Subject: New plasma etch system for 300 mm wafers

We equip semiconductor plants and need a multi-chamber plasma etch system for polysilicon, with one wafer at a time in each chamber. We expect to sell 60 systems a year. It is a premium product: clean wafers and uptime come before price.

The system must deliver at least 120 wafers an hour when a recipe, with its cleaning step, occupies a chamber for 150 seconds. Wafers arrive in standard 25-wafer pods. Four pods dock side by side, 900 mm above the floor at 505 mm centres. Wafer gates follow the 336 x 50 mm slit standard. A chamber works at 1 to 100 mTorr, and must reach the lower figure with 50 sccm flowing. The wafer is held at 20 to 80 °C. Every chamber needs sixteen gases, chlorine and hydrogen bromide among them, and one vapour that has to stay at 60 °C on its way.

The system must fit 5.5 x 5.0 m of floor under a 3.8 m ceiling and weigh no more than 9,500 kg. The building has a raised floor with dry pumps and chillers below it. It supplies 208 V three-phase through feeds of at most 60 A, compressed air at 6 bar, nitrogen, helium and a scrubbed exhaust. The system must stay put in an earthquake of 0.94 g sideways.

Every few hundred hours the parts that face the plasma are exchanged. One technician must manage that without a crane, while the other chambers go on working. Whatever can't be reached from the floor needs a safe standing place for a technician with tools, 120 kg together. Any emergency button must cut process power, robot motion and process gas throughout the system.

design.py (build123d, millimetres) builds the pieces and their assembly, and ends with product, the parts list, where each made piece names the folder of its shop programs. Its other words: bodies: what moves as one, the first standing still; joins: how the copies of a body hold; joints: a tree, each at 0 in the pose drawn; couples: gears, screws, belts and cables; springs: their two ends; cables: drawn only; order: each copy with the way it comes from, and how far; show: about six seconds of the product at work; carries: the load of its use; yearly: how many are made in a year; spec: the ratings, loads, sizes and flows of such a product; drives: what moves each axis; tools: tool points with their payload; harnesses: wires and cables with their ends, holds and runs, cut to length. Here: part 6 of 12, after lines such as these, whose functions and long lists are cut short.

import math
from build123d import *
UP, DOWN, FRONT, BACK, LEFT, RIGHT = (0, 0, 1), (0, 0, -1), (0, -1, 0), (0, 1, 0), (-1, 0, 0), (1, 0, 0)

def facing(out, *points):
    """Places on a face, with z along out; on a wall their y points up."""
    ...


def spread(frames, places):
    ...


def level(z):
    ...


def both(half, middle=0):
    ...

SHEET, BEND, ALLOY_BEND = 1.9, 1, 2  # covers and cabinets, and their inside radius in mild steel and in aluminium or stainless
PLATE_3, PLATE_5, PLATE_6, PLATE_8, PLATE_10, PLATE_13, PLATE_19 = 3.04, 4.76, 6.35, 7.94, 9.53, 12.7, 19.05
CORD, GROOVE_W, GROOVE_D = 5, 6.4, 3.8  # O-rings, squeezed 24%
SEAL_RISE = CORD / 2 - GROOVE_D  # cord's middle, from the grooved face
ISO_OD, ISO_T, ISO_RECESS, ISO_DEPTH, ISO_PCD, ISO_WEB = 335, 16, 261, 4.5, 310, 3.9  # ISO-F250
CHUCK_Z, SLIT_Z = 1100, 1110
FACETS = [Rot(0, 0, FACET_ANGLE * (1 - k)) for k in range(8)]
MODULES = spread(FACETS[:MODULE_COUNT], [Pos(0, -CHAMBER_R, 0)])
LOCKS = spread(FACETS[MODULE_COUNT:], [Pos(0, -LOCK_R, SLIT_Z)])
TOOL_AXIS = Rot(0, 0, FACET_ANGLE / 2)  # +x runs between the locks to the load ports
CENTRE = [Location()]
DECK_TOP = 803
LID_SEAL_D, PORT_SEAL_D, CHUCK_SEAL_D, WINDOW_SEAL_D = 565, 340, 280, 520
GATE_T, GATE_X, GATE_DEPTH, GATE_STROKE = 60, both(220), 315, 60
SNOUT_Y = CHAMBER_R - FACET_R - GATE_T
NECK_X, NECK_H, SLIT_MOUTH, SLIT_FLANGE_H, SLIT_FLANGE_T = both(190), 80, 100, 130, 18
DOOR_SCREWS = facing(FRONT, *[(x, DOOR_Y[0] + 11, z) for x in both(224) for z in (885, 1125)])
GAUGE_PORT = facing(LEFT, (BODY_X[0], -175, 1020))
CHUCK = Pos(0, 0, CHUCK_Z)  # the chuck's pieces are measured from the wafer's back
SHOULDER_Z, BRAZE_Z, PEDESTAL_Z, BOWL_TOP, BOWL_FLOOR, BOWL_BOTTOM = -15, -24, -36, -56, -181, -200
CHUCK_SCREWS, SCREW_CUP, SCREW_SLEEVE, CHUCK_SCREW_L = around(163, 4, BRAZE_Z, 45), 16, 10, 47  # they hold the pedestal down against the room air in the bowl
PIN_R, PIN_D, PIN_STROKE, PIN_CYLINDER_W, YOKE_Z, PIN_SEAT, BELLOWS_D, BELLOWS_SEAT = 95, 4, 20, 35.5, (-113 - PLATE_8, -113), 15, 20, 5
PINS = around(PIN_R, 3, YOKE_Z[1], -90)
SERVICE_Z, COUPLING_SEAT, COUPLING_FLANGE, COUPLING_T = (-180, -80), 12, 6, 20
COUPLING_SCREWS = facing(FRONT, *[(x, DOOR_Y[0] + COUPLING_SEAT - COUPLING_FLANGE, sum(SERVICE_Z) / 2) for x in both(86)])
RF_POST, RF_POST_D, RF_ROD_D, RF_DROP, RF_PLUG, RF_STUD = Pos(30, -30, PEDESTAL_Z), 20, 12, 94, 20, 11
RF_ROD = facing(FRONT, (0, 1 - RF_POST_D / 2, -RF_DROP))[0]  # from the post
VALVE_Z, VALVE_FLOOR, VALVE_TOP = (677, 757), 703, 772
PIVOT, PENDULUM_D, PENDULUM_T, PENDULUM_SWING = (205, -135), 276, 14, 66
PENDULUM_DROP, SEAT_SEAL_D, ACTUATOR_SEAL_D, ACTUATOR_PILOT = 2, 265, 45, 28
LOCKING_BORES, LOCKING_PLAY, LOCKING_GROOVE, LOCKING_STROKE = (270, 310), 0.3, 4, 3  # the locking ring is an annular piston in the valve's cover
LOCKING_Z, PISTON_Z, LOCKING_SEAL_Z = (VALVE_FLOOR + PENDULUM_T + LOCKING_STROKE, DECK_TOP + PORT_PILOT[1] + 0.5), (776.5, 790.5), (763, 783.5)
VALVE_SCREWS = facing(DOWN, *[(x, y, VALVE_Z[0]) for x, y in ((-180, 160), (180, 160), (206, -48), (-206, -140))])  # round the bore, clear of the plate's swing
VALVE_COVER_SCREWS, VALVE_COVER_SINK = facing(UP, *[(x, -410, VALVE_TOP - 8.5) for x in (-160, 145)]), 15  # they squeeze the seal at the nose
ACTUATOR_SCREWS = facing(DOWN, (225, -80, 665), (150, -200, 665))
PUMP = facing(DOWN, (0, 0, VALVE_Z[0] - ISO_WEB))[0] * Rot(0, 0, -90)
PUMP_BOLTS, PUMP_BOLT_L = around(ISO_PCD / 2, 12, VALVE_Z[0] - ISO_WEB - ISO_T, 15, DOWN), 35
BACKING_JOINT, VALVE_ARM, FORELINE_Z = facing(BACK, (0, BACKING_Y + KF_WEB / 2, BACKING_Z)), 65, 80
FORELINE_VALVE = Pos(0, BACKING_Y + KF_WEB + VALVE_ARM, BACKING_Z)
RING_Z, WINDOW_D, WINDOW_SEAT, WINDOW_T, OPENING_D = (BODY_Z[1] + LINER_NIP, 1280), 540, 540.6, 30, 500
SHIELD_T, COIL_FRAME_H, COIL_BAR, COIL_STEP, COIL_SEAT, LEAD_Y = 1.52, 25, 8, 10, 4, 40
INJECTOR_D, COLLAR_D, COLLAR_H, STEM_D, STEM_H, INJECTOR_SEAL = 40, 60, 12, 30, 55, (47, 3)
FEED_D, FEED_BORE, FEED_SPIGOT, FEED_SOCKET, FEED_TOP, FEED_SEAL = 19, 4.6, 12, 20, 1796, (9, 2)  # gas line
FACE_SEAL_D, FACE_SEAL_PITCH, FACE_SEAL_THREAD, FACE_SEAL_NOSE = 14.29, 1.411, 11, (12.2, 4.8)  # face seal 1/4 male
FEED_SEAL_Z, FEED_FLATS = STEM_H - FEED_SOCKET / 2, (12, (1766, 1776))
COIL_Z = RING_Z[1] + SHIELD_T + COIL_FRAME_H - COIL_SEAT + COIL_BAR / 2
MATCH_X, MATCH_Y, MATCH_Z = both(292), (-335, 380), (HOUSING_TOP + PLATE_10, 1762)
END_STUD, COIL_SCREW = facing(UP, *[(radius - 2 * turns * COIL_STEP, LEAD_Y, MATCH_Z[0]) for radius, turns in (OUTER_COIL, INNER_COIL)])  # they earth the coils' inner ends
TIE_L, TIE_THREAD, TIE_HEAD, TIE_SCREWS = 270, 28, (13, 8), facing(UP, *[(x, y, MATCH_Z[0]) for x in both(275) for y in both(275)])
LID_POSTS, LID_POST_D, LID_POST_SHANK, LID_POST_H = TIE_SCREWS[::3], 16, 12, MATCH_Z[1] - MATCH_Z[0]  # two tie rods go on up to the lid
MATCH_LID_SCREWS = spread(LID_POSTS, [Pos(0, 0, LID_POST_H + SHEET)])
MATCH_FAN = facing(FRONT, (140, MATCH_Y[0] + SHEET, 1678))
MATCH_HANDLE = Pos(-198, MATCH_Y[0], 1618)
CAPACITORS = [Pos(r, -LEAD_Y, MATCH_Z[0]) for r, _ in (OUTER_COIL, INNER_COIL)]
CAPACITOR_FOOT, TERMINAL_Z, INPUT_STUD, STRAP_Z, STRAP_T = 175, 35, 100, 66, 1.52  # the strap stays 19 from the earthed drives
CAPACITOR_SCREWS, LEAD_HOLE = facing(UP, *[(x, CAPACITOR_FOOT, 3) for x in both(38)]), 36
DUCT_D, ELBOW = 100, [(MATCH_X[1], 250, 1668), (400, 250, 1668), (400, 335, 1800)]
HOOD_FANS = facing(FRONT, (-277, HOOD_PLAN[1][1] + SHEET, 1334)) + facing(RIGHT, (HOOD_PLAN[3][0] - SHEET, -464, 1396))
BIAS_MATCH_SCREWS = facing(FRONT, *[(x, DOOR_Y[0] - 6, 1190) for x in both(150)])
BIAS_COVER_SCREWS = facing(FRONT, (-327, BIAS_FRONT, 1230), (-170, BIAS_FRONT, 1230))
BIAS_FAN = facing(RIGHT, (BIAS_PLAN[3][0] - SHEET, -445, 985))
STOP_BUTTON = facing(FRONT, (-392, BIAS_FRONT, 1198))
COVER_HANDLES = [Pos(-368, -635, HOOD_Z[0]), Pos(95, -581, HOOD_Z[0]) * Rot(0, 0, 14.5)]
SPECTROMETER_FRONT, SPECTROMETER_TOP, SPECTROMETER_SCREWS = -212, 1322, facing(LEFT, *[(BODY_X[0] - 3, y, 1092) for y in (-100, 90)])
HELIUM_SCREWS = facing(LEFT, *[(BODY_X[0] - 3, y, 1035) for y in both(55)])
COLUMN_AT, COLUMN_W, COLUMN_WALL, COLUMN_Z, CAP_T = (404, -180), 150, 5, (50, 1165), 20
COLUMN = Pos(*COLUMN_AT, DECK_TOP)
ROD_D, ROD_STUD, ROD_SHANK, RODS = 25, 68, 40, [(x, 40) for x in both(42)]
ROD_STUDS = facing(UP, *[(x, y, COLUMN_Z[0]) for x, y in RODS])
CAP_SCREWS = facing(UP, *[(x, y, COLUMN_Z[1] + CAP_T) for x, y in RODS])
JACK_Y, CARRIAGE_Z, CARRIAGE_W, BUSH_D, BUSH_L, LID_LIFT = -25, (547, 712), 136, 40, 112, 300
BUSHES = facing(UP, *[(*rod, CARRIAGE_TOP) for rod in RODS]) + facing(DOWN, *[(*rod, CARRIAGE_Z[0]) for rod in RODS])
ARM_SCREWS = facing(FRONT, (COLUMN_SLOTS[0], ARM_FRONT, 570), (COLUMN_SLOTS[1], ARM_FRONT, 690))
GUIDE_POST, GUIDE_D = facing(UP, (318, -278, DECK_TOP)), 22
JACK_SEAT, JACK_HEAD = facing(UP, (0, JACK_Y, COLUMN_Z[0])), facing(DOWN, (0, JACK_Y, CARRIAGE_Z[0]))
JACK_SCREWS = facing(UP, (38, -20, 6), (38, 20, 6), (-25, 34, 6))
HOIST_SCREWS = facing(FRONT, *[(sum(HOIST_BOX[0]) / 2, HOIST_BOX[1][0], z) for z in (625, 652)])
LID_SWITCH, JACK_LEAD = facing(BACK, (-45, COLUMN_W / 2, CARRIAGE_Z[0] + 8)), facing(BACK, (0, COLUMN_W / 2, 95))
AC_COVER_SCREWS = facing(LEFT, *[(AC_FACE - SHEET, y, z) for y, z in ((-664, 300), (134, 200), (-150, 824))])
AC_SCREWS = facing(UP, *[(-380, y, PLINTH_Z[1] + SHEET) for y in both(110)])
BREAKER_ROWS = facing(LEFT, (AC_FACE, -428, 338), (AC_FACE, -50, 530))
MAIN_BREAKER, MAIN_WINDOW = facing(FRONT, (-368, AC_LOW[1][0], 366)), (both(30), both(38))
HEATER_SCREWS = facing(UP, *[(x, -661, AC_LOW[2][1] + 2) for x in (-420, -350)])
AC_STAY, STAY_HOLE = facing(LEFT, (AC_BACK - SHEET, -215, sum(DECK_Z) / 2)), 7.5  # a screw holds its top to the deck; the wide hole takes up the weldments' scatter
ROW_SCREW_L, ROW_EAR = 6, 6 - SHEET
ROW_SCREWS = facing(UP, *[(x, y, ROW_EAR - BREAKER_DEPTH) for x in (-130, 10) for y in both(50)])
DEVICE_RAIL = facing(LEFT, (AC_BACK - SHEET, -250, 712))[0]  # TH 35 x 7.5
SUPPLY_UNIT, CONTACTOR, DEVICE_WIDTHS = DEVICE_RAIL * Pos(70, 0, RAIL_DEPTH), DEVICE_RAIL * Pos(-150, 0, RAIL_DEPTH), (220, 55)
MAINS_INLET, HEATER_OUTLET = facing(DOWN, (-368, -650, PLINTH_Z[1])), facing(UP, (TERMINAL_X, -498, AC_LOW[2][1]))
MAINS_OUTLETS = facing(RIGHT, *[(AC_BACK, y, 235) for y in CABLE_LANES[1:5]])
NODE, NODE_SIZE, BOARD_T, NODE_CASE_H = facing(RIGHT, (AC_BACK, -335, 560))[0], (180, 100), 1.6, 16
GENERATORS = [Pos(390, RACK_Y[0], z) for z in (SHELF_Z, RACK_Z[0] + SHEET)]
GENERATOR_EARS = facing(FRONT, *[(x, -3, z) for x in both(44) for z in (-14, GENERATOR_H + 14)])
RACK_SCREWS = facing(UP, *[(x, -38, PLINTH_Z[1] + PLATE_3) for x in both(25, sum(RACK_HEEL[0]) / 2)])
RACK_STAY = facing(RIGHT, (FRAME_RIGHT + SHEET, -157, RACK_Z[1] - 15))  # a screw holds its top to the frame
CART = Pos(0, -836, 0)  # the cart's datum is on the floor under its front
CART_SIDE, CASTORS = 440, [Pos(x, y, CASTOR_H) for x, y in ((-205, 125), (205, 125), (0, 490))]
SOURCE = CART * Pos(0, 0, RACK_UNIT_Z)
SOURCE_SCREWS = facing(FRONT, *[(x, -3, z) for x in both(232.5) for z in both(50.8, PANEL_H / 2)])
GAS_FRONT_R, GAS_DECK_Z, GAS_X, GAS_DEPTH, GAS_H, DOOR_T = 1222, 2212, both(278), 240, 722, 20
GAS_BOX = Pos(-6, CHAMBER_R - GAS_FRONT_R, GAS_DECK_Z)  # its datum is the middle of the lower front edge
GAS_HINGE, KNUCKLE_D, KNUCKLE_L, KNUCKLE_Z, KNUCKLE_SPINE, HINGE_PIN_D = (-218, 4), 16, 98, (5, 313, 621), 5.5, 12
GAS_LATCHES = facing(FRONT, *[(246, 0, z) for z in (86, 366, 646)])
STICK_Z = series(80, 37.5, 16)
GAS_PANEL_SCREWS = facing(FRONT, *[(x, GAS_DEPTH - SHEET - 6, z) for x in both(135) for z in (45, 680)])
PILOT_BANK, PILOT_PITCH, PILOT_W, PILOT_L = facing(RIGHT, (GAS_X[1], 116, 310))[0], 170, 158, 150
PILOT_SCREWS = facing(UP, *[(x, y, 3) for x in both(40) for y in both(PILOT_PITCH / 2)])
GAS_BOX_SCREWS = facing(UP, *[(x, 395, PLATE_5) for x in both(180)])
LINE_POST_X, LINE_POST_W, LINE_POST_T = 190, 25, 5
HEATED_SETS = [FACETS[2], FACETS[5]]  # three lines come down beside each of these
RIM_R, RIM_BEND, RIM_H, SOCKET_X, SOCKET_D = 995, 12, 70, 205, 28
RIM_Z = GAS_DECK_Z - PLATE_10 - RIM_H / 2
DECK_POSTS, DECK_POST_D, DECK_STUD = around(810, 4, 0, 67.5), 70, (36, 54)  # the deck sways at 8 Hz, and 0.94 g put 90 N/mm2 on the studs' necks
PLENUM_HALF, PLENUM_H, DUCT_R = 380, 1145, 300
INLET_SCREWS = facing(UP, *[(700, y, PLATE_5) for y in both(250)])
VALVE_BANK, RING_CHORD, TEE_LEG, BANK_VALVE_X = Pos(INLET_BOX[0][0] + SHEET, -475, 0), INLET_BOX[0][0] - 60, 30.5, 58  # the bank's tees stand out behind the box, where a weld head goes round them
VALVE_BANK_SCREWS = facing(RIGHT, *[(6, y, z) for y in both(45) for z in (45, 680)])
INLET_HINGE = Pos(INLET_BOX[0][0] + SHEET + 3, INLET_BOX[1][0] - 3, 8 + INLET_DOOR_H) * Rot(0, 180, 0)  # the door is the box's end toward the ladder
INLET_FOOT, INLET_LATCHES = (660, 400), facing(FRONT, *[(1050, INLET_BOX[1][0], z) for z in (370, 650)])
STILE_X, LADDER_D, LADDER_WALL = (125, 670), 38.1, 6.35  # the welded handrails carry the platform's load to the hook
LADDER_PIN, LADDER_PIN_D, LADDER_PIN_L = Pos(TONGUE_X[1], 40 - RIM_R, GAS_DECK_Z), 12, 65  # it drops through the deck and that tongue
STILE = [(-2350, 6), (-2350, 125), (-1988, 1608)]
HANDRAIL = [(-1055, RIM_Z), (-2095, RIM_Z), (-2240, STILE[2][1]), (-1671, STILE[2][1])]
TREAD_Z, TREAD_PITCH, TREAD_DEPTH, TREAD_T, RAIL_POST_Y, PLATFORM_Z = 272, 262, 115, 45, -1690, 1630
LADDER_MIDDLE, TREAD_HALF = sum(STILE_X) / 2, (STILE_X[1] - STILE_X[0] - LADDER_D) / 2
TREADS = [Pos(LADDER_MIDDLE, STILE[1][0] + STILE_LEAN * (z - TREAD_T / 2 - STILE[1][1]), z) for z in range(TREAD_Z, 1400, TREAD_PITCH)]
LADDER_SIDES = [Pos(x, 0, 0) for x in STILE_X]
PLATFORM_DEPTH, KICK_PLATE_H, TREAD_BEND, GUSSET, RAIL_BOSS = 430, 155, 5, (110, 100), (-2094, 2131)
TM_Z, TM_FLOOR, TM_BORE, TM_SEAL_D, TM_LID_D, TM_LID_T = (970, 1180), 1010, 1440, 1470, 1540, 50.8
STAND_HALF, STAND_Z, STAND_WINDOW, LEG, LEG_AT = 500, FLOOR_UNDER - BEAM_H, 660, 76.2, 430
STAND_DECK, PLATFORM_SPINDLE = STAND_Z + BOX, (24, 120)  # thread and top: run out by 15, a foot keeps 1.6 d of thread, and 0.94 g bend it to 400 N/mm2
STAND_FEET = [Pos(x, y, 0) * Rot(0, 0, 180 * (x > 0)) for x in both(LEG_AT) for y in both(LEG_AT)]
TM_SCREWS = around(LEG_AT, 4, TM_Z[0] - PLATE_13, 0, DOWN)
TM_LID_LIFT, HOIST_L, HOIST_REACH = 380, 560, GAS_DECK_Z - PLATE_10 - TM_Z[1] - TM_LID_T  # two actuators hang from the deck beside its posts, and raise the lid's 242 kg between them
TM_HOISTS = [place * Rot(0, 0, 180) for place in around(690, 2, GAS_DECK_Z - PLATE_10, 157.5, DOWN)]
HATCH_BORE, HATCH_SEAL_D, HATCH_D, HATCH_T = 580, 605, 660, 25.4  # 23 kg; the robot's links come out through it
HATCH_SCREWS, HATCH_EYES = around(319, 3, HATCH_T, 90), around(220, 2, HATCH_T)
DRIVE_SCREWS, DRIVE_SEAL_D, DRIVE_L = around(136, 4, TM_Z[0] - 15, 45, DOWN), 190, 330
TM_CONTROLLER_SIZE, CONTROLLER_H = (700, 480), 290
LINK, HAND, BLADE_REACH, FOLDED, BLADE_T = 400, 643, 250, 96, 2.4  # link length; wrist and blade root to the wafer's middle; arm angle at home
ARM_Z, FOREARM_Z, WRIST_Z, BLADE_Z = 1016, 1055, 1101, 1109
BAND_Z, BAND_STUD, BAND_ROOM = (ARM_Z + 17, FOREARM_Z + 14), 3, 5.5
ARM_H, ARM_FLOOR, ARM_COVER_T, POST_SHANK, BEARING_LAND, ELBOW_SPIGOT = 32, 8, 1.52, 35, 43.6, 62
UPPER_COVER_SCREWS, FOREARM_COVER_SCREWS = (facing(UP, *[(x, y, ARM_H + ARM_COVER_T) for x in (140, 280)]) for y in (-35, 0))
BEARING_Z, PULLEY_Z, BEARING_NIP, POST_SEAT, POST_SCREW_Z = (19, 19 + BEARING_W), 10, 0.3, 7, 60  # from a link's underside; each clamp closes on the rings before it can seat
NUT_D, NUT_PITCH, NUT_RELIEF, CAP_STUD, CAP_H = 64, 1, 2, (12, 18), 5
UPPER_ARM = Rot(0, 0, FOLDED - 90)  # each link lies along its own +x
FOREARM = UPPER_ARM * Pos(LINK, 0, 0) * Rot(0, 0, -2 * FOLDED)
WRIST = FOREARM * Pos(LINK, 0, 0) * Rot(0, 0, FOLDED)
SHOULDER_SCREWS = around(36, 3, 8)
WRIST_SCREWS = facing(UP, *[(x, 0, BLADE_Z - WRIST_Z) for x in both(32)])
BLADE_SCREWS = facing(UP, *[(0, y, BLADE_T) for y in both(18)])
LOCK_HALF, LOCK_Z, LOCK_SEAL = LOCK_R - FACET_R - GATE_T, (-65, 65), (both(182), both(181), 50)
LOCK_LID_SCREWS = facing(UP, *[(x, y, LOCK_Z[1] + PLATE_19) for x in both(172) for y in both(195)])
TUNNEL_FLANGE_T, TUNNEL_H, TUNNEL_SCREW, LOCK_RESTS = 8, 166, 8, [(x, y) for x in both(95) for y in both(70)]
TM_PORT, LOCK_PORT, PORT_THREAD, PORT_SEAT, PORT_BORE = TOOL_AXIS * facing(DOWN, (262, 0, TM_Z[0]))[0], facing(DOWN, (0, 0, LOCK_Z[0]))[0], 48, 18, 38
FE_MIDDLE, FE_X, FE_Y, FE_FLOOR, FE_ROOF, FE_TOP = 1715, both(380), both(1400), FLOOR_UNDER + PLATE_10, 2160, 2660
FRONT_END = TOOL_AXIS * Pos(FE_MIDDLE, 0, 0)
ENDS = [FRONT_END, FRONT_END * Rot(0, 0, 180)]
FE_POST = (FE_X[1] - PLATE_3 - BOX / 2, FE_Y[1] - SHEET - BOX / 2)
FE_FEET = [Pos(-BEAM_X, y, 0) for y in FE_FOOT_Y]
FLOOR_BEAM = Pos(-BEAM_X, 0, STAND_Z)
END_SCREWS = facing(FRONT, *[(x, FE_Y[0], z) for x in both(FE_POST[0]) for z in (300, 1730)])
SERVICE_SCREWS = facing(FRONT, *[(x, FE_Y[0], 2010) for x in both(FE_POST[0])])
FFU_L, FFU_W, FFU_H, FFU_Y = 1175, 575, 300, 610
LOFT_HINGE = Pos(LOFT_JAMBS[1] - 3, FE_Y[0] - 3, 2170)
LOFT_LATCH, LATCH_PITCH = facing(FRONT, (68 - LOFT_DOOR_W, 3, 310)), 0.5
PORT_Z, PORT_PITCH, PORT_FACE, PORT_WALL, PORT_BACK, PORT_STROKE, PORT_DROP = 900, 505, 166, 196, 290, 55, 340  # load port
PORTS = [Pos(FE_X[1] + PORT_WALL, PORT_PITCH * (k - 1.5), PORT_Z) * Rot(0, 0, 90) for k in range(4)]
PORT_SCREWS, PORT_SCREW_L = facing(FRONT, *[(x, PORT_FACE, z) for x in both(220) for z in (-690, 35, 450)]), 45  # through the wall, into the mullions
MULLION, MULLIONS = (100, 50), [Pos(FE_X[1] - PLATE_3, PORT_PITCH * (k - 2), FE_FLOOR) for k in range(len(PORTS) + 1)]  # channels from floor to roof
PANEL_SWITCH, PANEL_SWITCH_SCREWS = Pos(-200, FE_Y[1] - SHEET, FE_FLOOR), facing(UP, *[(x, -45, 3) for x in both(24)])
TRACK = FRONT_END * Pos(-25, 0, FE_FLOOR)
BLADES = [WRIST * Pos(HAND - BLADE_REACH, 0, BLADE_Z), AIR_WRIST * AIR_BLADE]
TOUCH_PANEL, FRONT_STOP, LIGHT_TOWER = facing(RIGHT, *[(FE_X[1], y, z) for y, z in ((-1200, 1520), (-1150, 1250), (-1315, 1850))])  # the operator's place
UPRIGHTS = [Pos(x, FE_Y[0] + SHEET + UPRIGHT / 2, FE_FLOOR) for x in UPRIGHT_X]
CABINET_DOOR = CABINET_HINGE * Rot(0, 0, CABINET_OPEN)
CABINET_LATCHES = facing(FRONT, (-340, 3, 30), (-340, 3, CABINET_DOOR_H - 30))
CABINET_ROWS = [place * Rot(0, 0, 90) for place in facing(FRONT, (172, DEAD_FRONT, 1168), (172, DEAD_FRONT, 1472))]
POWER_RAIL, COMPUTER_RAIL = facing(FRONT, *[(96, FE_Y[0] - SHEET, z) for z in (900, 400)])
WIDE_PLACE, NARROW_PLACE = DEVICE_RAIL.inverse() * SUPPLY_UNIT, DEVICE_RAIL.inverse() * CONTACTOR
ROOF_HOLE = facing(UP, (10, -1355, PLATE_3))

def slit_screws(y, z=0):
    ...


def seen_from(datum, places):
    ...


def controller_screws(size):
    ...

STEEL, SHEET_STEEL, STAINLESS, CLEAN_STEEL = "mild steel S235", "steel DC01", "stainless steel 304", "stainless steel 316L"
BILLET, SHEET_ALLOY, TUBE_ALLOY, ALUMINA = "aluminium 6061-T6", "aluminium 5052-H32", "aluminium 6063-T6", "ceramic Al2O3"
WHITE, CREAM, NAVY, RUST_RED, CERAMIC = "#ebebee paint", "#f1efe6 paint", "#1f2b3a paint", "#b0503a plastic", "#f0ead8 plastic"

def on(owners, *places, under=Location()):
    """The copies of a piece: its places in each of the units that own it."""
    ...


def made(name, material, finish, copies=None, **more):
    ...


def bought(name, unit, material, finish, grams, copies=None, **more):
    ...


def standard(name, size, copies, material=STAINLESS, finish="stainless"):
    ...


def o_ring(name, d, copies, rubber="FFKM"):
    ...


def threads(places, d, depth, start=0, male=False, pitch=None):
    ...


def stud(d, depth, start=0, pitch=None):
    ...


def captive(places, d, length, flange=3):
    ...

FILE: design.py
standard("Door screw", "ISO4762 M10x30", on(MODULES, DOOR_SCREWS))
bought("Coupling plate", "blind-mate coupling plate: two drip-free coolant, three gas, two 5 kV, two heater and two signal contacts", "PEEK", "#c8b48c plastic", 520, on(MODULES, CHUCK),
       threads=captive(COUPLING_SCREWS, 5, 14, COUPLING_FLANGE))
o_ring("Bowl seal", CHUCK_SEAL_D, on(MODULES, level(BOWL_TOP + SEAL_RISE), under=CHUCK))
made("Chuck insulator", ALUMINA, CERAMIC, on(MODULES, CHUCK))
o_ring("Pedestal seal", CHUCK_SEAL_D, on(MODULES, level(PEDESTAL_Z - SEAL_RISE), under=CHUCK))
made("Cooling base", BILLET, "aluminium", on(MODULES, CHUCK))
made("Cooling plate", BILLET, "aluminium", on(MODULES, CHUCK))
bought("Helium plug", "porous alumina gas plug 6 in a dense alumina sleeve, 9.9 x 19, pores 30 um", ALUMINA, CERAMIC, 5, on(MODULES, CHUCK))
made("Chuck plate", ALUMINA, CERAMIC, on(MODULES, CHUCK))
bought("Chuck screw", "insulated screw M6 x 50, A4-80, low head, in an alumina cup bush", STAINLESS, CERAMIC, 22, on(MODULES, CHUCK_SCREWS, under=CHUCK),
       threads=stud(6, CHUCK_SCREW_L, BRAZE_Z - BOWL_TOP - 2))  # room air and the seals pull each with 2300 N, against 4000 N of preload
made("RF post", "copper", "silver", on(MODULES, CHUCK * RF_POST), threads=threads([RF_ROD], 8, RF_POST_D - 2))
made("RF rod", "copper", "silver", on(MODULES, CHUCK * RF_POST * RF_ROD), threads=stud(8, 14))
made("Edge ring", ALUMINA, CERAMIC, on(MODULES, CHUCK))
made("Lift pin", ALUMINA, CERAMIC, on(MODULES, PINS, under=CHUCK))
made("Pin yoke", CLEAN_STEEL, "stainless", on(MODULES, CHUCK))
bought("Pin bellows", "steel bellows 9 x 20 with a weld ring, and an FFKM piston seal on the other ring, free length 87, stroke 25", CLEAN_STEEL, "stainless", 36, on(MODULES, PINS, under=CHUCK), flexible=True)
PIN_CYLINDER = "compact air cylinder 20 x 20, screw-in, PEEK rod end M8, two reed switches, 188 N at 6 bar"
bought("Pin cylinder", PIN_CYLINDER, "aluminium", "aluminium", 145, on(MODULES, level(BOWL_FLOOR), under=CHUCK), threads=stud(10, 8))
bought("Pin cylinder rod", PIN_CYLINDER, "stainless steel", "stainless", 32, on(MODULES, level(BOWL_FLOOR), under=CHUCK), threads=stud(8, BOWL_FLOOR - YOKE_Z[1], BOWL_FLOOR - YOKE_Z[0]))
bought("Pressure gauge", "capacitance gauge 0.25 Torr with vacuum switch, heated 100 C, 24 V 24 W, O-ring port M16", "stainless steel", "stainless", 940, on(MODULES, GAUGE_PORT), threads=stud(16, 12, pitch=1.5))
bought("Spectrometer", "endpoint spectrometer 200 to 800 nm with sealed sapphire window, 24 V 20 W", "aluminium", "#c4c5c9 paint", 4500, threads=captive(SPECTROMETER_SCREWS, 6, 16))
bought("Helium controller", "backside helium pressure controller 0 to 50 Torr with dump valve, 24 V 10 W", "aluminium", WHITE, 2200, threads=captive(HELIUM_SCREWS, 6, 16))
SLIT_VALVE = "slit valve 50 x 336, air driven L-motion, with bonded face seals and two position switches"
SLIT_VALVES = on(MODULES, Pos(0, SNOUT_Y, SLIT_Z)) + on(LOCKS, Pos(0, LOCK_HALF, 0), Pos(0, -LOCK_HALF - GATE_T, 0))
bought("Slit valve", SLIT_VALVE, "aluminium", "aluminium", 9180, SLIT_VALVES)
bought("Slit gate", SLIT_VALVE, "aluminium", "aluminium", 1645, SLIT_VALVES)
standard("Slit screw", "ISO4762 M10x100", on(MODULES, slit_screws(SNOUT_Y - SLIT_FLANGE_T, SLIT_Z)) + on(LOCKS, slit_screws(LOCK_HALF - SLIT_FLANGE_T)), "alloy steel 12.9", "blackened steel")

# Pendulum valve and turbo pump
PENDULUM = Pos(*PIVOT, VALVE_FLOOR + PENDULUM_DROP) * Rot(0, 0, math.degrees(math.atan2(-PIVOT[1], -PIVOT[0])))
VALVE_ACTUATOR = "geared stepper actuator with a motor each to turn and to lift its floating shaft 2 mm, vacuum shaft seal, FFKM flange O-ring and pressure controller, 24 V 50 W, 12 N m, 200 N"
TURBO = "turbomolecular pump with brushless motor on magnetic bearings, ISO-F250 with splinter screen, 1900 l/s, backing KF40, 750 W"
made("Valve body", BILLET, "#c9c7bd anodised")
made("Valve cover", BILLET, "#c9c7bd anodised")
bought("Valve seal", "O-ring 530 x 5, FFKM", "rubber FFKM", "black rubber", 65, on(MODULES, level(VALVE_Z[1] + SEAL_RISE)))
o_ring("Port seal", PORT_SEAL_D, on(MODULES, level(DECK_TOP + SEAL_RISE)))
o_ring("Seat seal", SEAT_SEAL_D, on(MODULES, level(VALVE_FLOOR + SEAL_RISE)))
standard("Valve screw", "ISO4762 M12x150", on(MODULES, VALVE_SCREWS))
standard("Valve cover screw", "ISO4762 M8x20", on(MODULES, VALVE_COVER_SCREWS))
made("Pendulum plate", BILLET, "#77797c anodised", on(MODULES, PENDULUM))
made("Locking ring", BILLET, "#77797c anodised")
for name, d, z in zip(("Sleeve seal", "Piston seal"), LOCKING_BORES, LOCKING_SEAL_Z):
    o_ring(name, d - 2 * LOCKING_GROOVE + CORD, on(MODULES, level(z)))
bought("Locking spring", "nested wave spring 275 x 305, 4 waves, 5 turns of 15 x 2.4, free length 32, 600 N/mm", "nickel alloy Inconel X-750", "stainless", 1360, on(MODULES, level(PISTON_Z[1])))
bought("Valve actuator", VALVE_ACTUATOR, "aluminium", "#b4b4b2 paint", 4200, threads=captive(ACTUATOR_SCREWS, 6, 25, 12))
bought("Valve quill", VALVE_ACTUATOR, "stainless steel", "stainless", 85, on(MODULES, PENDULUM))
bought("Valve shaft", VALVE_ACTUATOR, "stainless steel", "stainless", 220, on(MODULES, PENDULUM))
bought("Centring ring", "centering ring ISO250 with FKM O-ring", "aluminium", "aluminium", 120, on(MODULES, level(VALVE_Z[0] - ISO_WEB)))
bought("Turbo pump", TURBO, STAINLESS, "stainless", 33300, on(MODULES, PUMP), threads=captive(seen_from(PUMP, PUMP_BOLTS), 10, PUMP_BOLT_L, ISO_T))
bought("Turbo rotor", TURBO, "aluminium", "aluminium", 5700, on(MODULES, PUMP))
bought("Backing ring", "centering ring KF40 with FKM O-ring", "rubber FKM", "black rubber", 14, on(MODULES, BACKING_JOINT))
bought("Backing clamp", "V-band clip KF40 of 0.8 strip, with tension screw", STAINLESS, "stainless", 30, on(MODULES, BACKING_JOINT), flexible=True)
bought("Foreline valve", "solenoid valve block KF40, backing, soft roughing and nitrogen vent, with Pirani gauge, atmosphere switch and long outlet tube, 24 V 20 W", STAINLESS, "stainless", 5600, on(MODULES, FORELINE_VALVE))

# Lid, source and match
made("Top ring", BILLET, "#77797c anodised", threads=threads(TIE_SCREWS, 8, TIE_L + 4, MATCH_Z[0] - RING_Z[1]))
o_ring("Window seal", WINDOW_SEAL_D, on(MODULES, level(RING_Z[1] - WINDOW_T + SEAL_RISE)))
made("Window", ALUMINA, CERAMIC, on(MODULES, level(RING_Z[1])))
made("Gas injector", ALUMINA, CERAMIC, on(MODULES, level(RING_Z[1])))
standard("Injector seal", "ORING {}x{}".format(*INJECTOR_SEAL), on(MODULES, level(RING_Z[1] + 0.26 * INJECTOR_SEAL[1])), "rubber FFKM", "black rubber")
made("Gas line", CLEAN_STEEL, "stainless", on(MODULES, level(RING_Z[1])),
     threads=threads([level(FEED_TOP - RING_Z[1] - FACE_SEAL_NOSE[1])], FACE_SEAL_D, FACE_SEAL_THREAD, male=True, pitch=FACE_SEAL_PITCH))
standard("Gas line seal", "ORING {}x{}".format(*FEED_SEAL), on(MODULES, level(RING_Z[1] + FEED_SEAL_Z)), "rubber FFKM", "black rubber")
made("Slotted shield", SHEET_ALLOY, "aluminium", on(MODULES, level(RING_Z[1])))
made("Coil frame", "PEI", "#c08a2e plastic", on(MODULES, level(RING_Z[1] + SHIELD_T)))
made("Outer coil", "copper", "silver", on(MODULES, level(COIL_Z)))
made("Inner coil", "copper", "silver", on(MODULES, level(COIL_Z)))
standard("Coil screw", "ISO4762 M4x20", on(MODULES, COIL_SCREW))
made("Coil housing", SHEET_ALLOY, "aluminium")
made("Match floor", SHEET_ALLOY, "aluminium")
made("Tie rod", STAINLESS, "stainless", on(MODULES, TIE_SCREWS[1:3]), threads=stud(8, TIE_L, TIE_L - TIE_THREAD))
made("Lid post", STAINLESS, "stainless", on(MODULES, LID_POSTS), threads=stud(8, TIE_L, TIE_L - TIE_THREAD + 2))
made("Match front", SHEET_ALLOY, WHITE)
made("Match back", SHEET_ALLOY, WHITE)
made("Match lid", SHEET_ALLOY, WHITE)
standard("Match lid screw", "ISO7380 M4x8", on(MODULES, MATCH_LID_SCREWS))
made("Match handle", SHEET_ALLOY, WHITE, on(MODULES, MATCH_HANDLE))
bought("Tuning capacitor", "vacuum capacitor 25 to 500 pF 8 kV with stepper drive, 24 V", "copper", "copper", 1400, on(MODULES, CAPACITORS), threads=captive(CAPACITOR_SCREWS, 5, 12))
bought("End capacitor", "fixed vacuum capacitor 80 pF 12 kV 50 A, stud M8", "copper", "copper", 420, on(MODULES, END_STUD * level(-PLATE_10)), threads=stud(8, -9))
bought("Match input", "RF input module with phase detector, driven load capacitor 150 to 2000 pF, match controller, lamp panel and cover switch, 13.56 MHz 3 kW, 24 V 40 W", "aluminium", "aluminium", 3900, on(MODULES, level(MATCH_Z[0])))
made("RF strap", "copper", "silver", on(MODULES, level(MATCH_Z[0] + STRAP_Z)))
bought("Duct elbow", "segmented duct elbow 100 mm, 90 degrees", SHEET_ALLOY, "aluminium", 370, on(MODULES, Pos(*ELBOW[0])))
made("Hood", SHEET_ALLOY, WHITE)
for name, fans, size, rating, grams in (("Match fan", MATCH_FAN, 120, "4 W, 135", 172), ("Hood fan", HOOD_FANS, 120, "4 W, 135", 172), ("Bias fan", BIAS_FAN, 80, "2.4 W, 64", 74)):
    bought(name, f"axial fan {size} x {size} x 25 with four snap rivets, 24 V {rating} m3/h", "PBT-GF30", "black plastic", grams, on(MODULES, fans))

# Bias match and its cover
STOP = "emergency stop button 22 mm with guard ring, twist release, 2 NC"
bought("Bias match", "automatic RF match, 1 and 13.56 MHz, 3 kW, with chuck clamp supply, heater filters, latching pilot valves and cover switch, 24 V 60 W", "aluminium", "#55575b paint", 24000,
       threads=threads(BIAS_COVER_SCREWS, 5, 14, SHEET) + captive(BIAS_MATCH_SCREWS, 8, 20, 6))
made("Bias cover", SHEET_ALLOY, WHITE)
made("Cover handle", SHEET_ALLOY, WHITE, on(MODULES, COVER_HANDLES))
standard("Bias cover screw", "ISO7380 M5x10", on(MODULES, BIAS_COVER_SCREWS))
bought("Stop button", STOP, "PA6", "#f2d525 plastic", 70, on(MODULES, STOP_BUTTON) + on(FRONT_END, FRONT_STOP), threads=stud(22, 45, pitch=1.5))
bought("Stop button head", STOP, "PA6", "#dc2f20 plastic", 14, on(MODULES, STOP_BUTTON) + on(FRONT_END, FRONT_STOP))
bought("Stop button nut", STOP, "PA6", "grey plastic", 4, on(MODULES, STOP_BUTTON) + on(FRONT_END, FRONT_STOP * level(SHEET - PLATE_3)), threads=threads(CENTRE, 22, SHEET + 6, SHEET, pitch=1.5))

# Lid lift
LIFT_ACTUATOR = "electric linear actuator 24 V 5 A, 2500 N, 8 mm/s, stroke 300, self-locking, with safety nut, foot flange and swivel stud"
made("Column foot", BILLET, WHITE, on(MODULES, COLUMN))
made("Column", TUBE_ALLOY, WHITE, on(MODULES, COLUMN))
made("Column cap", BILLET, WHITE, on(MODULES, COLUMN))
made("Column box", SHEET_ALLOY, WHITE, on(MODULES, COLUMN))
standard("Cap screw", "ISO4762 M10x35", on(MODULES, CAP_SCREWS, under=COLUMN))
made("Guide rod", "hardened shaft steel", "chrome", on(MODULES, ROD_STUDS, under=COLUMN), threads=stud(16, ROD_STUD, ROD_SHANK))
made("Lift carriage", BILLET, "#2a2a2c anodised", on(MODULES, COLUMN))
bought("Ball bush", "long linear ball bearing for a 25 shaft, 40 x 112, 1560 N", "bearing steel", "steel", 430, on(MODULES, BUSHES, under=COLUMN))
bought("Lift actuator", LIFT_ACTUATOR, "aluminium", "#2a2a2c paint", 2100, on(MODULES, JACK_SEAT, under=COLUMN), threads=captive(JACK_SCREWS, 6, 20, 6))
bought("Lift actuator rod", LIFT_ACTUATOR, "stainless steel", "chrome", 700, on(MODULES, JACK_SEAT, under=COLUMN), threads=threads([level(CARRIAGE_Z[0] - COLUMN_Z[0])], 12, -20, male=True))
made("Lift arm", BILLET, "aluminium", on(MODULES, COLUMN))
standard("Arm screw", "ISO4762 M12x55", on(MODULES, ARM_SCREWS, under=COLUMN))
bought("Hoist buttons", "hold-to-run up and down push buttons in a case, 24 V", "PA6", "#d8d8d8 plastic", 70, on(MODULES, COLUMN), threads=captive(HOIST_SCREWS, 4, 30, 20))
made("Guide post", STAINLESS, "stainless", on(MODULES, GUIDE_POST), threads=stud(12, 18))
bought("Lid switch", "ball plunger interlock switch M12 with lock nut, contact closes after 0.7 of 3 mm, 24 V 1 A", "stainless steel", "stainless", 35, on(MODULES, LID_SWITCH, under=COLUMN), threads=stud(12, COLUMN_WALL, pitch=1))

# Breaker box, generator rack and cart
made("Breaker box", SHEET_STEEL, WHITE)
made("Breaker box nose", SHEET_STEEL, WHITE)
made("Breaker cover", SHEET_STEEL, WHITE)
standard("Breaker box screw", "ISO4762 M6x10", on(MODULES, AC_SCREWS))
standard("Breaker cover screw", "ISO7380 M4x8", on(MODULES, AC_COVER_SCREWS))
bought("Mains gland", "snap-in cable gland M32, grips 11 to 21", "PA6", "black plastic", 26, on(MODULES, MAINS_INLET))
bought("Outlet grommet", "four-way rubber grommet strip for 25 mm holes at 40, 2 mm panel", "rubber EPDM", "black rubber", 18, on(MODULES, MAINS_OUTLETS[0]))
bought("Breaker row", "circuit breakers 240 V, 17 poles with comb bar and earth terminals, on a raised 35 mm rail", "PA6", "#8f9198 plastic", 2600, on(MODULES, BREAKER_ROWS) + on(FRONT_END, CABINET_ROWS),
       inside="#202226 plastic", threads=captive(ROW_SCREWS, 4, ROW_SCREW_L, ROW_EAR))
bought("Main breaker", "snap-in panel circuit breaker, four-pole 240 V 60 A, with 24 V undervoltage release", "PA6", "#8a8c94 plastic", 420, on(MODULES, MAIN_BREAKER))
bought("Heater controller", "eight-zone heater controller 208 V 4.5 kW", "aluminium", "stainless", 4000, inside="#3c3c40 paint", threads=captive(HEATER_SCREWS, 4, 8, 2))
bought("Device rail", "mounting rail TH 35 x 7.5, 380 long, with four end stops", "steel", "zinc steel", 170, on(MODULES, DEVICE_RAIL) + on(FRONT_END, POWER_RAIL, COMPUTER_RAIL))
bought("RF contactor", "three-pole contactor 40 A for a 35 mm rail, coil 24 V 5 W", "PA6", "grey plastic", 930, on(MODULES, CONTACTOR))
bought("Control supply", "power supply for a 35 mm rail, 208 V to 24 V 20 A", "aluminium", "aluminium", 1800, on(MODULES, SUPPLY_UNIT) + on(FRONT_END, POWER_RAIL * WIDE_PLACE))
made("Node board", "FR4", "green plastic", on(MODULES, NODE))
made("Node case", "ABS", "grey plastic", on(MODULES, NODE))
made("Rack bearer", SHEET_STEEL, WHITE)
made("Rack frame", SHEET_STEEL, WHITE)
made("Rack shelf", SHEET_STEEL, WHITE)
made("Rack duct", SHEET_STEEL, WHITE)
standard("Rack screw", "ISO4762 M8x12", on(MODULES, RACK_SCREWS))
standard("Stay screw", "ISO4762 M6x10", on(MODULES, AC_STAY, RACK_STAY))
bought("Bias generator", "RF generator 13.56 MHz 1.5 kW, 208 V three-phase, half rack 3U", "aluminium", "#3d4656 paint", 16000, on(MODULES, GENERATORS[0]), threads=captive(GENERATOR_EARS, 4, 8))
bought("Low frequency generator", "RF generator 1 MHz 1.5 kW, 208 V three-phase, half rack 3U", "aluminium", "#5c5c5e paint", 16000, on(MODULES, GENERATORS[1]), threads=captive(GENERATOR_EARS, 4, 8))
made("Cart shell", SHEET_STEEL, WHITE, on(MODULES, CART))
made("Cart floor", STEEL, WHITE, on(MODULES, CART))
bought("Castor", "swivel castor, stem 50 x 18, M8 x 15, 40 kg", "steel", "zinc steel", 160, on(MODULES, CASTORS, under=CART), threads=stud(8, -15))

bought("Source generator", "RF generator 13.56 MHz 3 kW, 208 V three-phase, 19-inch 4U", "aluminium", "#b4c8ca paint", 33900, on(MODULES, SOURCE), inside="#3c3c40 plastic", threads=captive(SOURCE_SCREWS, 4, 8))

# Gas boxes and overhead deck
DECK = level(GAS_DECK_Z)
made("Gas box", SHEET_STEEL, WHITE, on(MODULES, GAS_BOX))
made("Gas box base", STEEL, WHITE, on(MODULES, GAS_BOX))
standard("Gas box screw", "ISO4762 M8x16", on(MODULES, GAS_BOX_SCREWS, under=GAS_BOX) + on(CENTRE, INLET_SCREWS, under=TOOL_AXIS * DECK))
made("Gas door", SHEET_STEEL, WHITE, on(MODULES, GAS_BOX))
made("Gas door pane", "PC", "clear", on(MODULES, GAS_BOX))
made("Hinge knuckle", STEEL, "black paint", on(MODULES, Pos(*GAS_HINGE, 0), under=GAS_BOX))
made("Hinge pin", STAINLESS, "stainless", on(MODULES, Pos(*GAS_HINGE, 0), under=GAS_BOX))
bought("Gas door latch", "snap-in flush pull with magnetic catch 22 x 48", "PA6", "black plastic", 14, on(MODULES, GAS_LATCHES, under=GAS_BOX) + on(CENTRE, INLET_LATCHES, under=TOOL_AXIS * DECK))
bought("Gas panel", "gas panel, 16 surface mount 1.125 sticks with hand valve, regulator, flow controller, air valves, face seal unions and weld tails, door and exhaust switches, 24 V 90 W", CLEAN_STEEL, "#55667a paint", 52000, on(MODULES, GAS_BOX),
       threads=captive(GAS_PANEL_SCREWS, 4, 10, 6))
bought("Pilot valve bank", "valve terminal, three manifolds of twelve 3/2 solenoid pilot valves on a plate, 24 V 6 W", "aluminium", "#c2c3c7 paint", 3200, on(MODULES, GAS_BOX * PILOT_BANK), threads=captive(PILOT_SCREWS, 4, 8))
made("Line post", STAINLESS, "stainless", on(MODULES, Pos(LINE_POST_X, GAS_DEPTH, 0), under=GAS_BOX))
for name in ("Short", "Middle", "Long"):
    made(f"{name} heated line", CLEAN_STEEL, "stainless", on(CENTRE, HEATED_SETS, under=DECK))
for name, watts, grams in (("Short", 45, 800), ("Middle", 60, 1050), ("Long", 75, 1300)):
    bought(f"{name} heater jacket", f"wrap-on heater jacket for 1/2 tube, with thermocouple and thermal cut-out, 208 V {watts} W", "silicone foam", RUST_RED, grams, on(CENTRE, HEATED_SETS, under=DECK))
made("Gas ring", CLEAN_STEEL, "stainless", on(CENTRE, [level(z) for z in STICK_Z], under=DECK))
made("Deck post", STEEL, WHITE, on(CENTRE, DECK_POSTS, under=level(TM_Z[1])), threads=stud(*DECK_STUD, 7))
made("Gas deck", STEEL, WHITE, on(CENTRE, DECK))
standard("Deck screw", "ISO4762 M16x35", on(CENTRE, DECK_POSTS, under=DECK))
made("Plenum wall", STAINLESS, "stainless", on(CENTRE, TOOL_AXIS * DECK))
made("Plenum front", STAINLESS, "stainless", on(CENTRE, TOOL_AXIS * DECK))
made("Plenum top", STAINLESS, "stainless", on(CENTRE, TOOL_AXIS * level(PLENUM_H), under=DECK))
made("Gas inlet base", STEEL, WHITE, on(CENTRE, TOOL_AXIS * DECK))
made("Gas inlet box", SHEET_STEEL, WHITE, on(CENTRE, TOOL_AXIS * DECK))
made("Gas inlet back", SHEET_STEEL, WHITE, on(CENTRE, TOOL_AXIS * DECK))
made("Gas inlet cover", SHEET_STEEL, WHITE, on(CENTRE, TOOL_AXIS * DECK * INLET_HINGE))
bought("Inlet hinge", "weld-on continuous hinge 788 long", "steel", "stainless", 270, on(CENTRE, TOOL_AXIS * DECK * INLET_HINGE))
bought("Inlet hinge leaf", "weld-on continuous hinge 788 long", "steel", "stainless", 220, on(CENTRE, TOOL_AXIS * DECK * INLET_HINGE))
bought("Inlet valve bank", "16 normally shut air-operated diaphragm valves with lock-out handles, filters, face seal 1/4 inlets and 3/8 butt weld tees, on a plate with exhaust switch and gas detector, 24 V 5 W",
       CLEAN_STEEL, "stainless", 20000, on(CENTRE, TOOL_AXIS * DECK * VALVE_BANK), threads=captive(VALVE_BANK_SCREWS, 4, 10, 6))

# Ladder
LADDER = FACETS[0]
made("Ladder stile", BILLET, CREAM, on(LADDER, LADDER_SIDES))
made("Handrail", BILLET, CREAM, on(LADDER, LADDER_SIDES))
made("Rail post", BILLET, CREAM, on(LADDER, LADDER_SIDES))
made("Cross rail", BILLET, CREAM, on(LADDER))
made("Tread", SHEET_ALLOY, CREAM, on(LADDER, TREADS))
made("Platform", SHEET_ALLOY, CREAM, on(LADDER, Pos(LADDER_MIDDLE, RAIL_POST_Y, PLATFORM_Z)))
made("Ladder gusset", SHEET_ALLOY, CREAM, on(LADDER, LADDER_SIDES))
made("Rail boss", BILLET, CREAM, on(LADDER, facing(LEFT, (STILE_X[0] - LADDER_D / 2, *RAIL_BOSS)), facing(RIGHT, (STILE_X[1] + LADDER_D / 2, *RAIL_BOSS))))
made("Ladder hook", SHEET_ALLOY, CREAM, on(LADDER, Pos(0, -RIM_R, RIM_Z)))
bought("Ladder pin", "ball lock pin 12 x 50 with button head", STAINLESS, "stainless", 130, on(LADDER, LADDER_PIN))
bought("Ladder shoe", "rubber ferrule for 38 mm tube", "rubber", "black rubber", 55, on(LADDER, [Pos(x, STILE[0][0], 0) for x in STILE_X]))
bought("Rail plug", "rubber end plug for 38 x 6.35 tube", "rubber", "white plastic", 15, on(LADDER, facing(BACK, *[(x, *end) for x in STILE_X for end in HANDRAIL[::3]])))

# Transfer chamber and locks
TUNNEL = Pos(0, -LOCK_HALF - GATE_T, 0)
made("Stand base", STEEL, NAVY, on(CENTRE, level(STAND_Z)))
made("Stand leg", STEEL, NAVY, on(CENTRE, [Pos(x, y, STAND_DECK) for x in both(LEG_AT) for y in both(LEG_AT)]))
made("Stand top", STEEL, NAVY, on(CENTRE, level(TM_Z[0] - PLATE_13)))
bought("Platform foot", "levelling foot M24 x 85, class 8.8, with lock nut, on a seismic anchor plate, 3000 kg", "steel", "blackened steel", 2900, on(CENTRE, STAND_FEET) + on(ENDS, FE_FEET),
       threads=stud(PLATFORM_SPINDLE[0], -PLATFORM_SPINDLE[1], -STAND_Z))
bought("Transfer controller", "robot servo drives with a twin actuator drive, terminated CAN ports and a terminal of eleven pilot valves, 208 V 800 W", "steel", "#8c8e94 paint", 32000, on(CENTRE, level(STAND_DECK)),
       threads=captive(controller_screws(TM_CONTROLLER_SIZE), 6, 12))
made("Transfer chamber", BILLET, "aluminium", on(CENTRE), threads=threads(spread([level(TM_Z[1])], DECK_POSTS), DECK_STUD[0], DECK_STUD[1] + 10))
standard("Stand screw", "ISO4762 M12x35", on(CENTRE, TM_SCREWS))
o_ring("Transfer seal", TM_SEAL_D, on(CENTRE, level(TM_Z[1] + SEAL_RISE)), "FKM")
made("Transfer lid", BILLET, "aluminium", on(CENTRE, level(TM_Z[1])))
HOIST_ACTUATOR = "electric linear actuator 24 V 5 A, 4000 N, 5 mm/s, stroke 380, self-locking, with safety nut, Hall sensors, foot flange and swivel stud"
bought("Hoist actuator", HOIST_ACTUATOR, "aluminium", "#2a2a2c paint", 2300, on(CENTRE, TM_HOISTS), threads=captive(JACK_SCREWS, 6, 20, 6))
bought("Hoist actuator rod", HOIST_ACTUATOR, "stainless steel", "chrome", 850, on(CENTRE, TM_HOISTS), threads=threads([level(HOIST_REACH)], 12, -20, male=True))
o_ring("Hatch seal", HATCH_SEAL_D, on(CENTRE, level(TM_Z[1] + TM_LID_T + SEAL_RISE)), "FKM")
made("Transfer hatch", BILLET, "aluminium", on(CENTRE, level(TM_Z[1] + TM_LID_T)))
standard("Hatch screw", "ISO4762 M8x40", on(CENTRE, HATCH_SCREWS, under=level(TM_Z[1] + TM_LID_T)))
made("Load lock", BILLET, "aluminium", on(LOCKS))
bought("Lock seal", "O-ring 430 x 5, FKM", "rubber FKM", "black rubber", 50, on(LOCKS, level(LOCK_Z[1] + SEAL_RISE)))
made("Lock lid", BILLET, "aluminium", on(LOCKS))
standard("Lock lid screw", "ISO4762 M8x35", on(LOCKS, LOCK_LID_SCREWS))
bought("Pumping valve", "solenoid angle valve KF40 with soft start, nitrogen vent valve and Pirani gauge, O-ring port M48, 24 V 25 W", "aluminium", "aluminium", 2300,
       on(CENTRE, TM_PORT) + on(LOCKS, LOCK_PORT), threads=stud(PORT_THREAD, PORT_SEAT, pitch=1.5))
made("Lock tunnel", BILLET, "aluminium", on(LOCKS[0], TUNNEL) + on(LOCKS[1], TUNNEL * Rot(0, 180, 0)))
standard("Tunnel screw", "ISO4762 M8x80", on(LOCKS, slit_screws(-TUNNEL_FLANGE_T), under=TUNNEL))

# Vacuum robot
ROBOT_DRIVE = "coaxial direct-drive servo motor pair with magnetic fluid seal and 15 mm lift, 208 V 600 W, 40 N m"
ARM_BEARING = "duplex ball bearing 40 x 52 x 14, back to back, vacuum greased"
ELBOW_AXIS, WRIST_AXIS = UPPER_ARM * Pos(LINK, 0, ARM_Z), FOREARM * Pos(LINK, 0, FOREARM_Z)
ARM_BEARINGS = on(CENTRE, spread([ELBOW_AXIS, WRIST_AXIS], [level(BEARING_Z[0])]))
SHOULDER = UPPER_ARM * level(ARM_Z)
bought("Robot drive", ROBOT_DRIVE, "aluminium and steel", "black paint", 26000, on(CENTRE, level(TM_Z[0])), threads=captive(seen_from(level(TM_Z[0]), DRIVE_SCREWS), 8, 30, 15))
bought("Robot drive quill", ROBOT_DRIVE, "stainless steel", "stainless", 8000, on(CENTRE, level(TM_Z[0])))
bought("Robot outer shaft", ROBOT_DRIVE, "stainless steel", "stainless", 4000, on(CENTRE, SHOULDER), threads=threads(SHOULDER_SCREWS, 6, 24, 8))
bought("Robot inner shaft", ROBOT_DRIVE, "stainless steel", "stainless", 1300, on(CENTRE, SHOULDER), threads=threads([level(21)], 6, 17))
o_ring("Drive seal", DRIVE_SEAL_D, on(CENTRE, level(TM_Z[0] - SEAL_RISE)), "FKM")
made("Upper arm", BILLET, "aluminium", on(CENTRE, SHOULDER))
standard("Shoulder screw", "ISO4762 M6x20", on(CENTRE, SHOULDER_SCREWS, under=SHOULDER))
made("Sun pulley", STAINLESS, "stainless", on(CENTRE, SHOULDER))
standard("Sun screw", "ISO7380 M6x20", on(CENTRE, level(30), under=SHOULDER))
NUT_THREAD = threads(CENTRE, NUT_D, NUT_RELIEF - BEARING_Z[0], -PULLEY_Z, pitch=NUT_PITCH)
made("Elbow pulley", STAINLESS, "stainless", on(CENTRE, FOREARM * level(ARM_Z)), threads=NUT_THREAD)
made("Elbow post", STAINLESS, "stainless", on(CENTRE, Pos(LINK, 0, 0), under=SHOULDER))
standard("Elbow screw", "ISO4762 M8x60", on(CENTRE, ELBOW_AXIS * level(POST_SCREW_Z)))
made("Forearm", BILLET, "aluminium", on(CENTRE, FOREARM * level(FOREARM_Z)), threads=threads([Pos(LINK, 0, ARM_H)], CAP_STUD[0], ARM_H))
made("Upper arm cover", SHEET_ALLOY, "aluminium", on(CENTRE, SHOULDER))
made("Forearm cover", SHEET_ALLOY, "aluminium", on(CENTRE, FOREARM * level(FOREARM_Z)))
standard("Arm cover screw", "ISO7380 M4x8", on(CENTRE, UPPER_COVER_SCREWS, under=SHOULDER) + on(CENTRE, FOREARM_COVER_SCREWS, under=FOREARM * level(FOREARM_Z)))
made("Wrist pulley", STAINLESS, "stainless", on(CENTRE, WRIST * level(FOREARM_Z)), threads=NUT_THREAD)
made("Bearing nut", STAINLESS, "silver", on(CENTRE, ELBOW_AXIS, WRIST_AXIS), threads=stud(NUT_D, NUT_RELIEF - BEARING_Z[0], -PULLEY_Z, NUT_PITCH))
made("Bearing cap", STAINLESS, "stainless", on(CENTRE, WRIST_AXIS * level(BEARING_Z[1])), threads=stud(*CAP_STUD, 3))
bought("Arm bearing inner", ARM_BEARING, "bearing steel", "steel", 30, ARM_BEARINGS)
bought("Arm bearing outer", ARM_BEARING, "bearing steel", "steel", 36, ARM_BEARINGS)
bought("Upper band", "steel belt 12 x 0.1 x 1278 with tension screw and two welded drive studs", "stainless spring steel 301", "stainless", 24, on(CENTRE, UPPER_ARM * level(BAND_Z[0])), flexible=True)
bought("Forearm band", "steel belt 12 x 0.05 x 1037 with tension screw and two welded drive studs", "stainless spring steel 301", "stainless", 17, on(CENTRE, FOREARM * level(BAND_Z[1])), flexible=True)
made("Wrist plate", BILLET, "aluminium", on(CENTRE, WRIST * level(WRIST_Z)))
standard("Wrist screw", "ISO7380 M5x16", on(CENTRE, WRIST_SCREWS, under=WRIST * level(WRIST_Z)))
made("Blade", ALUMINA, CERAMIC, on(CENTRE, BLADES[0]) + on(TRACK, seen_from(TRACK, BLADES[1:])))
standard("Blade screw", "ISO7380 M4x10", on(CENTRE, BLADE_SCREWS, under=BLADES[0]) + on(TRACK, BLADE_SCREWS, under=TRACK.inverse() * BLADES[1]))
bought("Wafer", "silicon wafer 300 mm", "crystal silicon", "#4a5578 paint", 128, on(CENTRE, BLADES[0] * Pos(BLADE_REACH, 0, BLADE_T)), prop=True)

# Front end
LOAD_PORT = "300 mm load port with air cylinders for dock and door, 24 V 60 W"
LINEAR_AXIS = "linear motor axis with an inner cable chain, stroke 1580, 300 N, 208 V 500 W"
WAFER_ROBOT = "clean-room wafer robot with five servo motors, links 240, lift 300, 208 V 600 W"
PREALIGNER = "wafer aligner 300 mm with stepper motor, 24 V 30 W"
LATCH = "quarter-turn latch with wing knob"
PORT_UNITS = spread([FRONT_END], PORTS)
made("Front end floor", STEEL, "#8c8e94 paint", on(FRONT_END))
made("Floor beam", STEEL, "#8c8e94 paint", on(ENDS, FLOOR_BEAM))
made("Port mullion", STEEL, WHITE, on(FRONT_END, MULLIONS))
made("Cabinet upright", STEEL, WHITE, on(FRONT_END, UPRIGHTS))
made("Front end post", STEEL, WHITE, on(ENDS, [Pos(x, -FE_POST[1], FE_FLOOR) for x in both(FE_POST[0])]))
made("Back wall", SHEET_STEEL, WHITE, on(FRONT_END))
made("Port wall", SHEET_STEEL, WHITE, on(FRONT_END))
made("Front end roof", SHEET_STEEL, WHITE, on(FRONT_END, level(FE_ROOF)))
bought("Roof grommet", "rubber grommet for a 25 mm hole, 25 x 19, 3 mm panel", "rubber EPDM", "black rubber", 4, on(FRONT_END, ROOF_HOLE, under=level(FE_ROOF)))
made("End panel", SHEET_STEEL, WHITE, on(FRONT_END))
made("Access panel", SHEET_STEEL, WHITE, on(ENDS[1]))
bought("Panel switch", "safety limit switch with plunger, 24 V 0.1 A", "PA6", "#dc2f20 plastic", 90, on(FRONT_END, PANEL_SWITCH), threads=captive(PANEL_SWITCH_SCREWS, 5, 12))
made("Service panel", SHEET_STEEL, WHITE, on(ENDS))
standard("Panel screw", "ISO7380 M5x8", on(ENDS, END_SCREWS, SERVICE_SCREWS))
bought("Fan filter unit", "fan filter unit 1175 x 575, U15, 980 m3/h, 230 V 170 W", "galvanised steel sheet", "zinc steel", 29000, on(ENDS, Pos(0, -FFU_Y, FE_ROOF + PLATE_3)))
made("Filter loft side", SHEET_STEEL, WHITE, on(ENDS))
made("Filter loft door", SHEET_STEEL, WHITE, on(ENDS, LOFT_HINGE))
bought("Loft hinge", "weld-on continuous hinge 488 long", "steel", "stainless", 170, on(ENDS, LOFT_HINGE))
bought("Loft hinge leaf", "weld-on continuous hinge 488 long", "steel", "stainless", 140, on(ENDS, LOFT_HINGE))
LOFT_LATCHES, DOOR_LATCHES = on(ENDS, LOFT_LATCH, under=LOFT_HINGE), on(FRONT_END, CABINET_LATCHES, under=CABINET_DOOR)
bought("Latch barrel", LATCH, "zinc", "black paint", 35, LOFT_LATCHES + DOOR_LATCHES, threads=stud(20, 12.8, pitch=LATCH_PITCH))
bought("Latch knob", LATCH, "zinc", "black paint", 55, LOFT_LATCHES + DOOR_LATCHES)
bought("Long latch cam", LATCH, "steel", "black paint", 35, LOFT_LATCHES)
bought("Short latch cam", LATCH, "steel", "black paint", 20, DOOR_LATCHES)
made("Buffer cover", SHEET_STEEL, WHITE, on(FRONT_END))
made("Buffer pane", "PC", "clear", on(FRONT_END))
bought("Load port", LOAD_PORT, "aluminium", WHITE, 48000, on(PORT_UNITS), threads=captive(PORT_SCREWS, 8, PORT_SCREW_L, PORT_WALL - PORT_FACE))
bought("Port stage", LOAD_PORT, "aluminium", "aluminium", 4000, on(PORT_UNITS))
bought("Port lift", LOAD_PORT, "aluminium", "aluminium", 2500, on(PORT_UNITS))
bought("Port door", LOAD_PORT, "aluminium", "aluminium", 3500, on(PORT_UNITS))
bought("Pod", "front-opening pod for 25 wafers of 300 mm", "PC", "#c8742a plastic", 3300, on(PORT_UNITS[1]), prop=True)
bought("Pod door", "door of a front-opening pod", "PC", "#d8d8d8 plastic", 1000, on(PORT_UNITS[1]), prop=True)
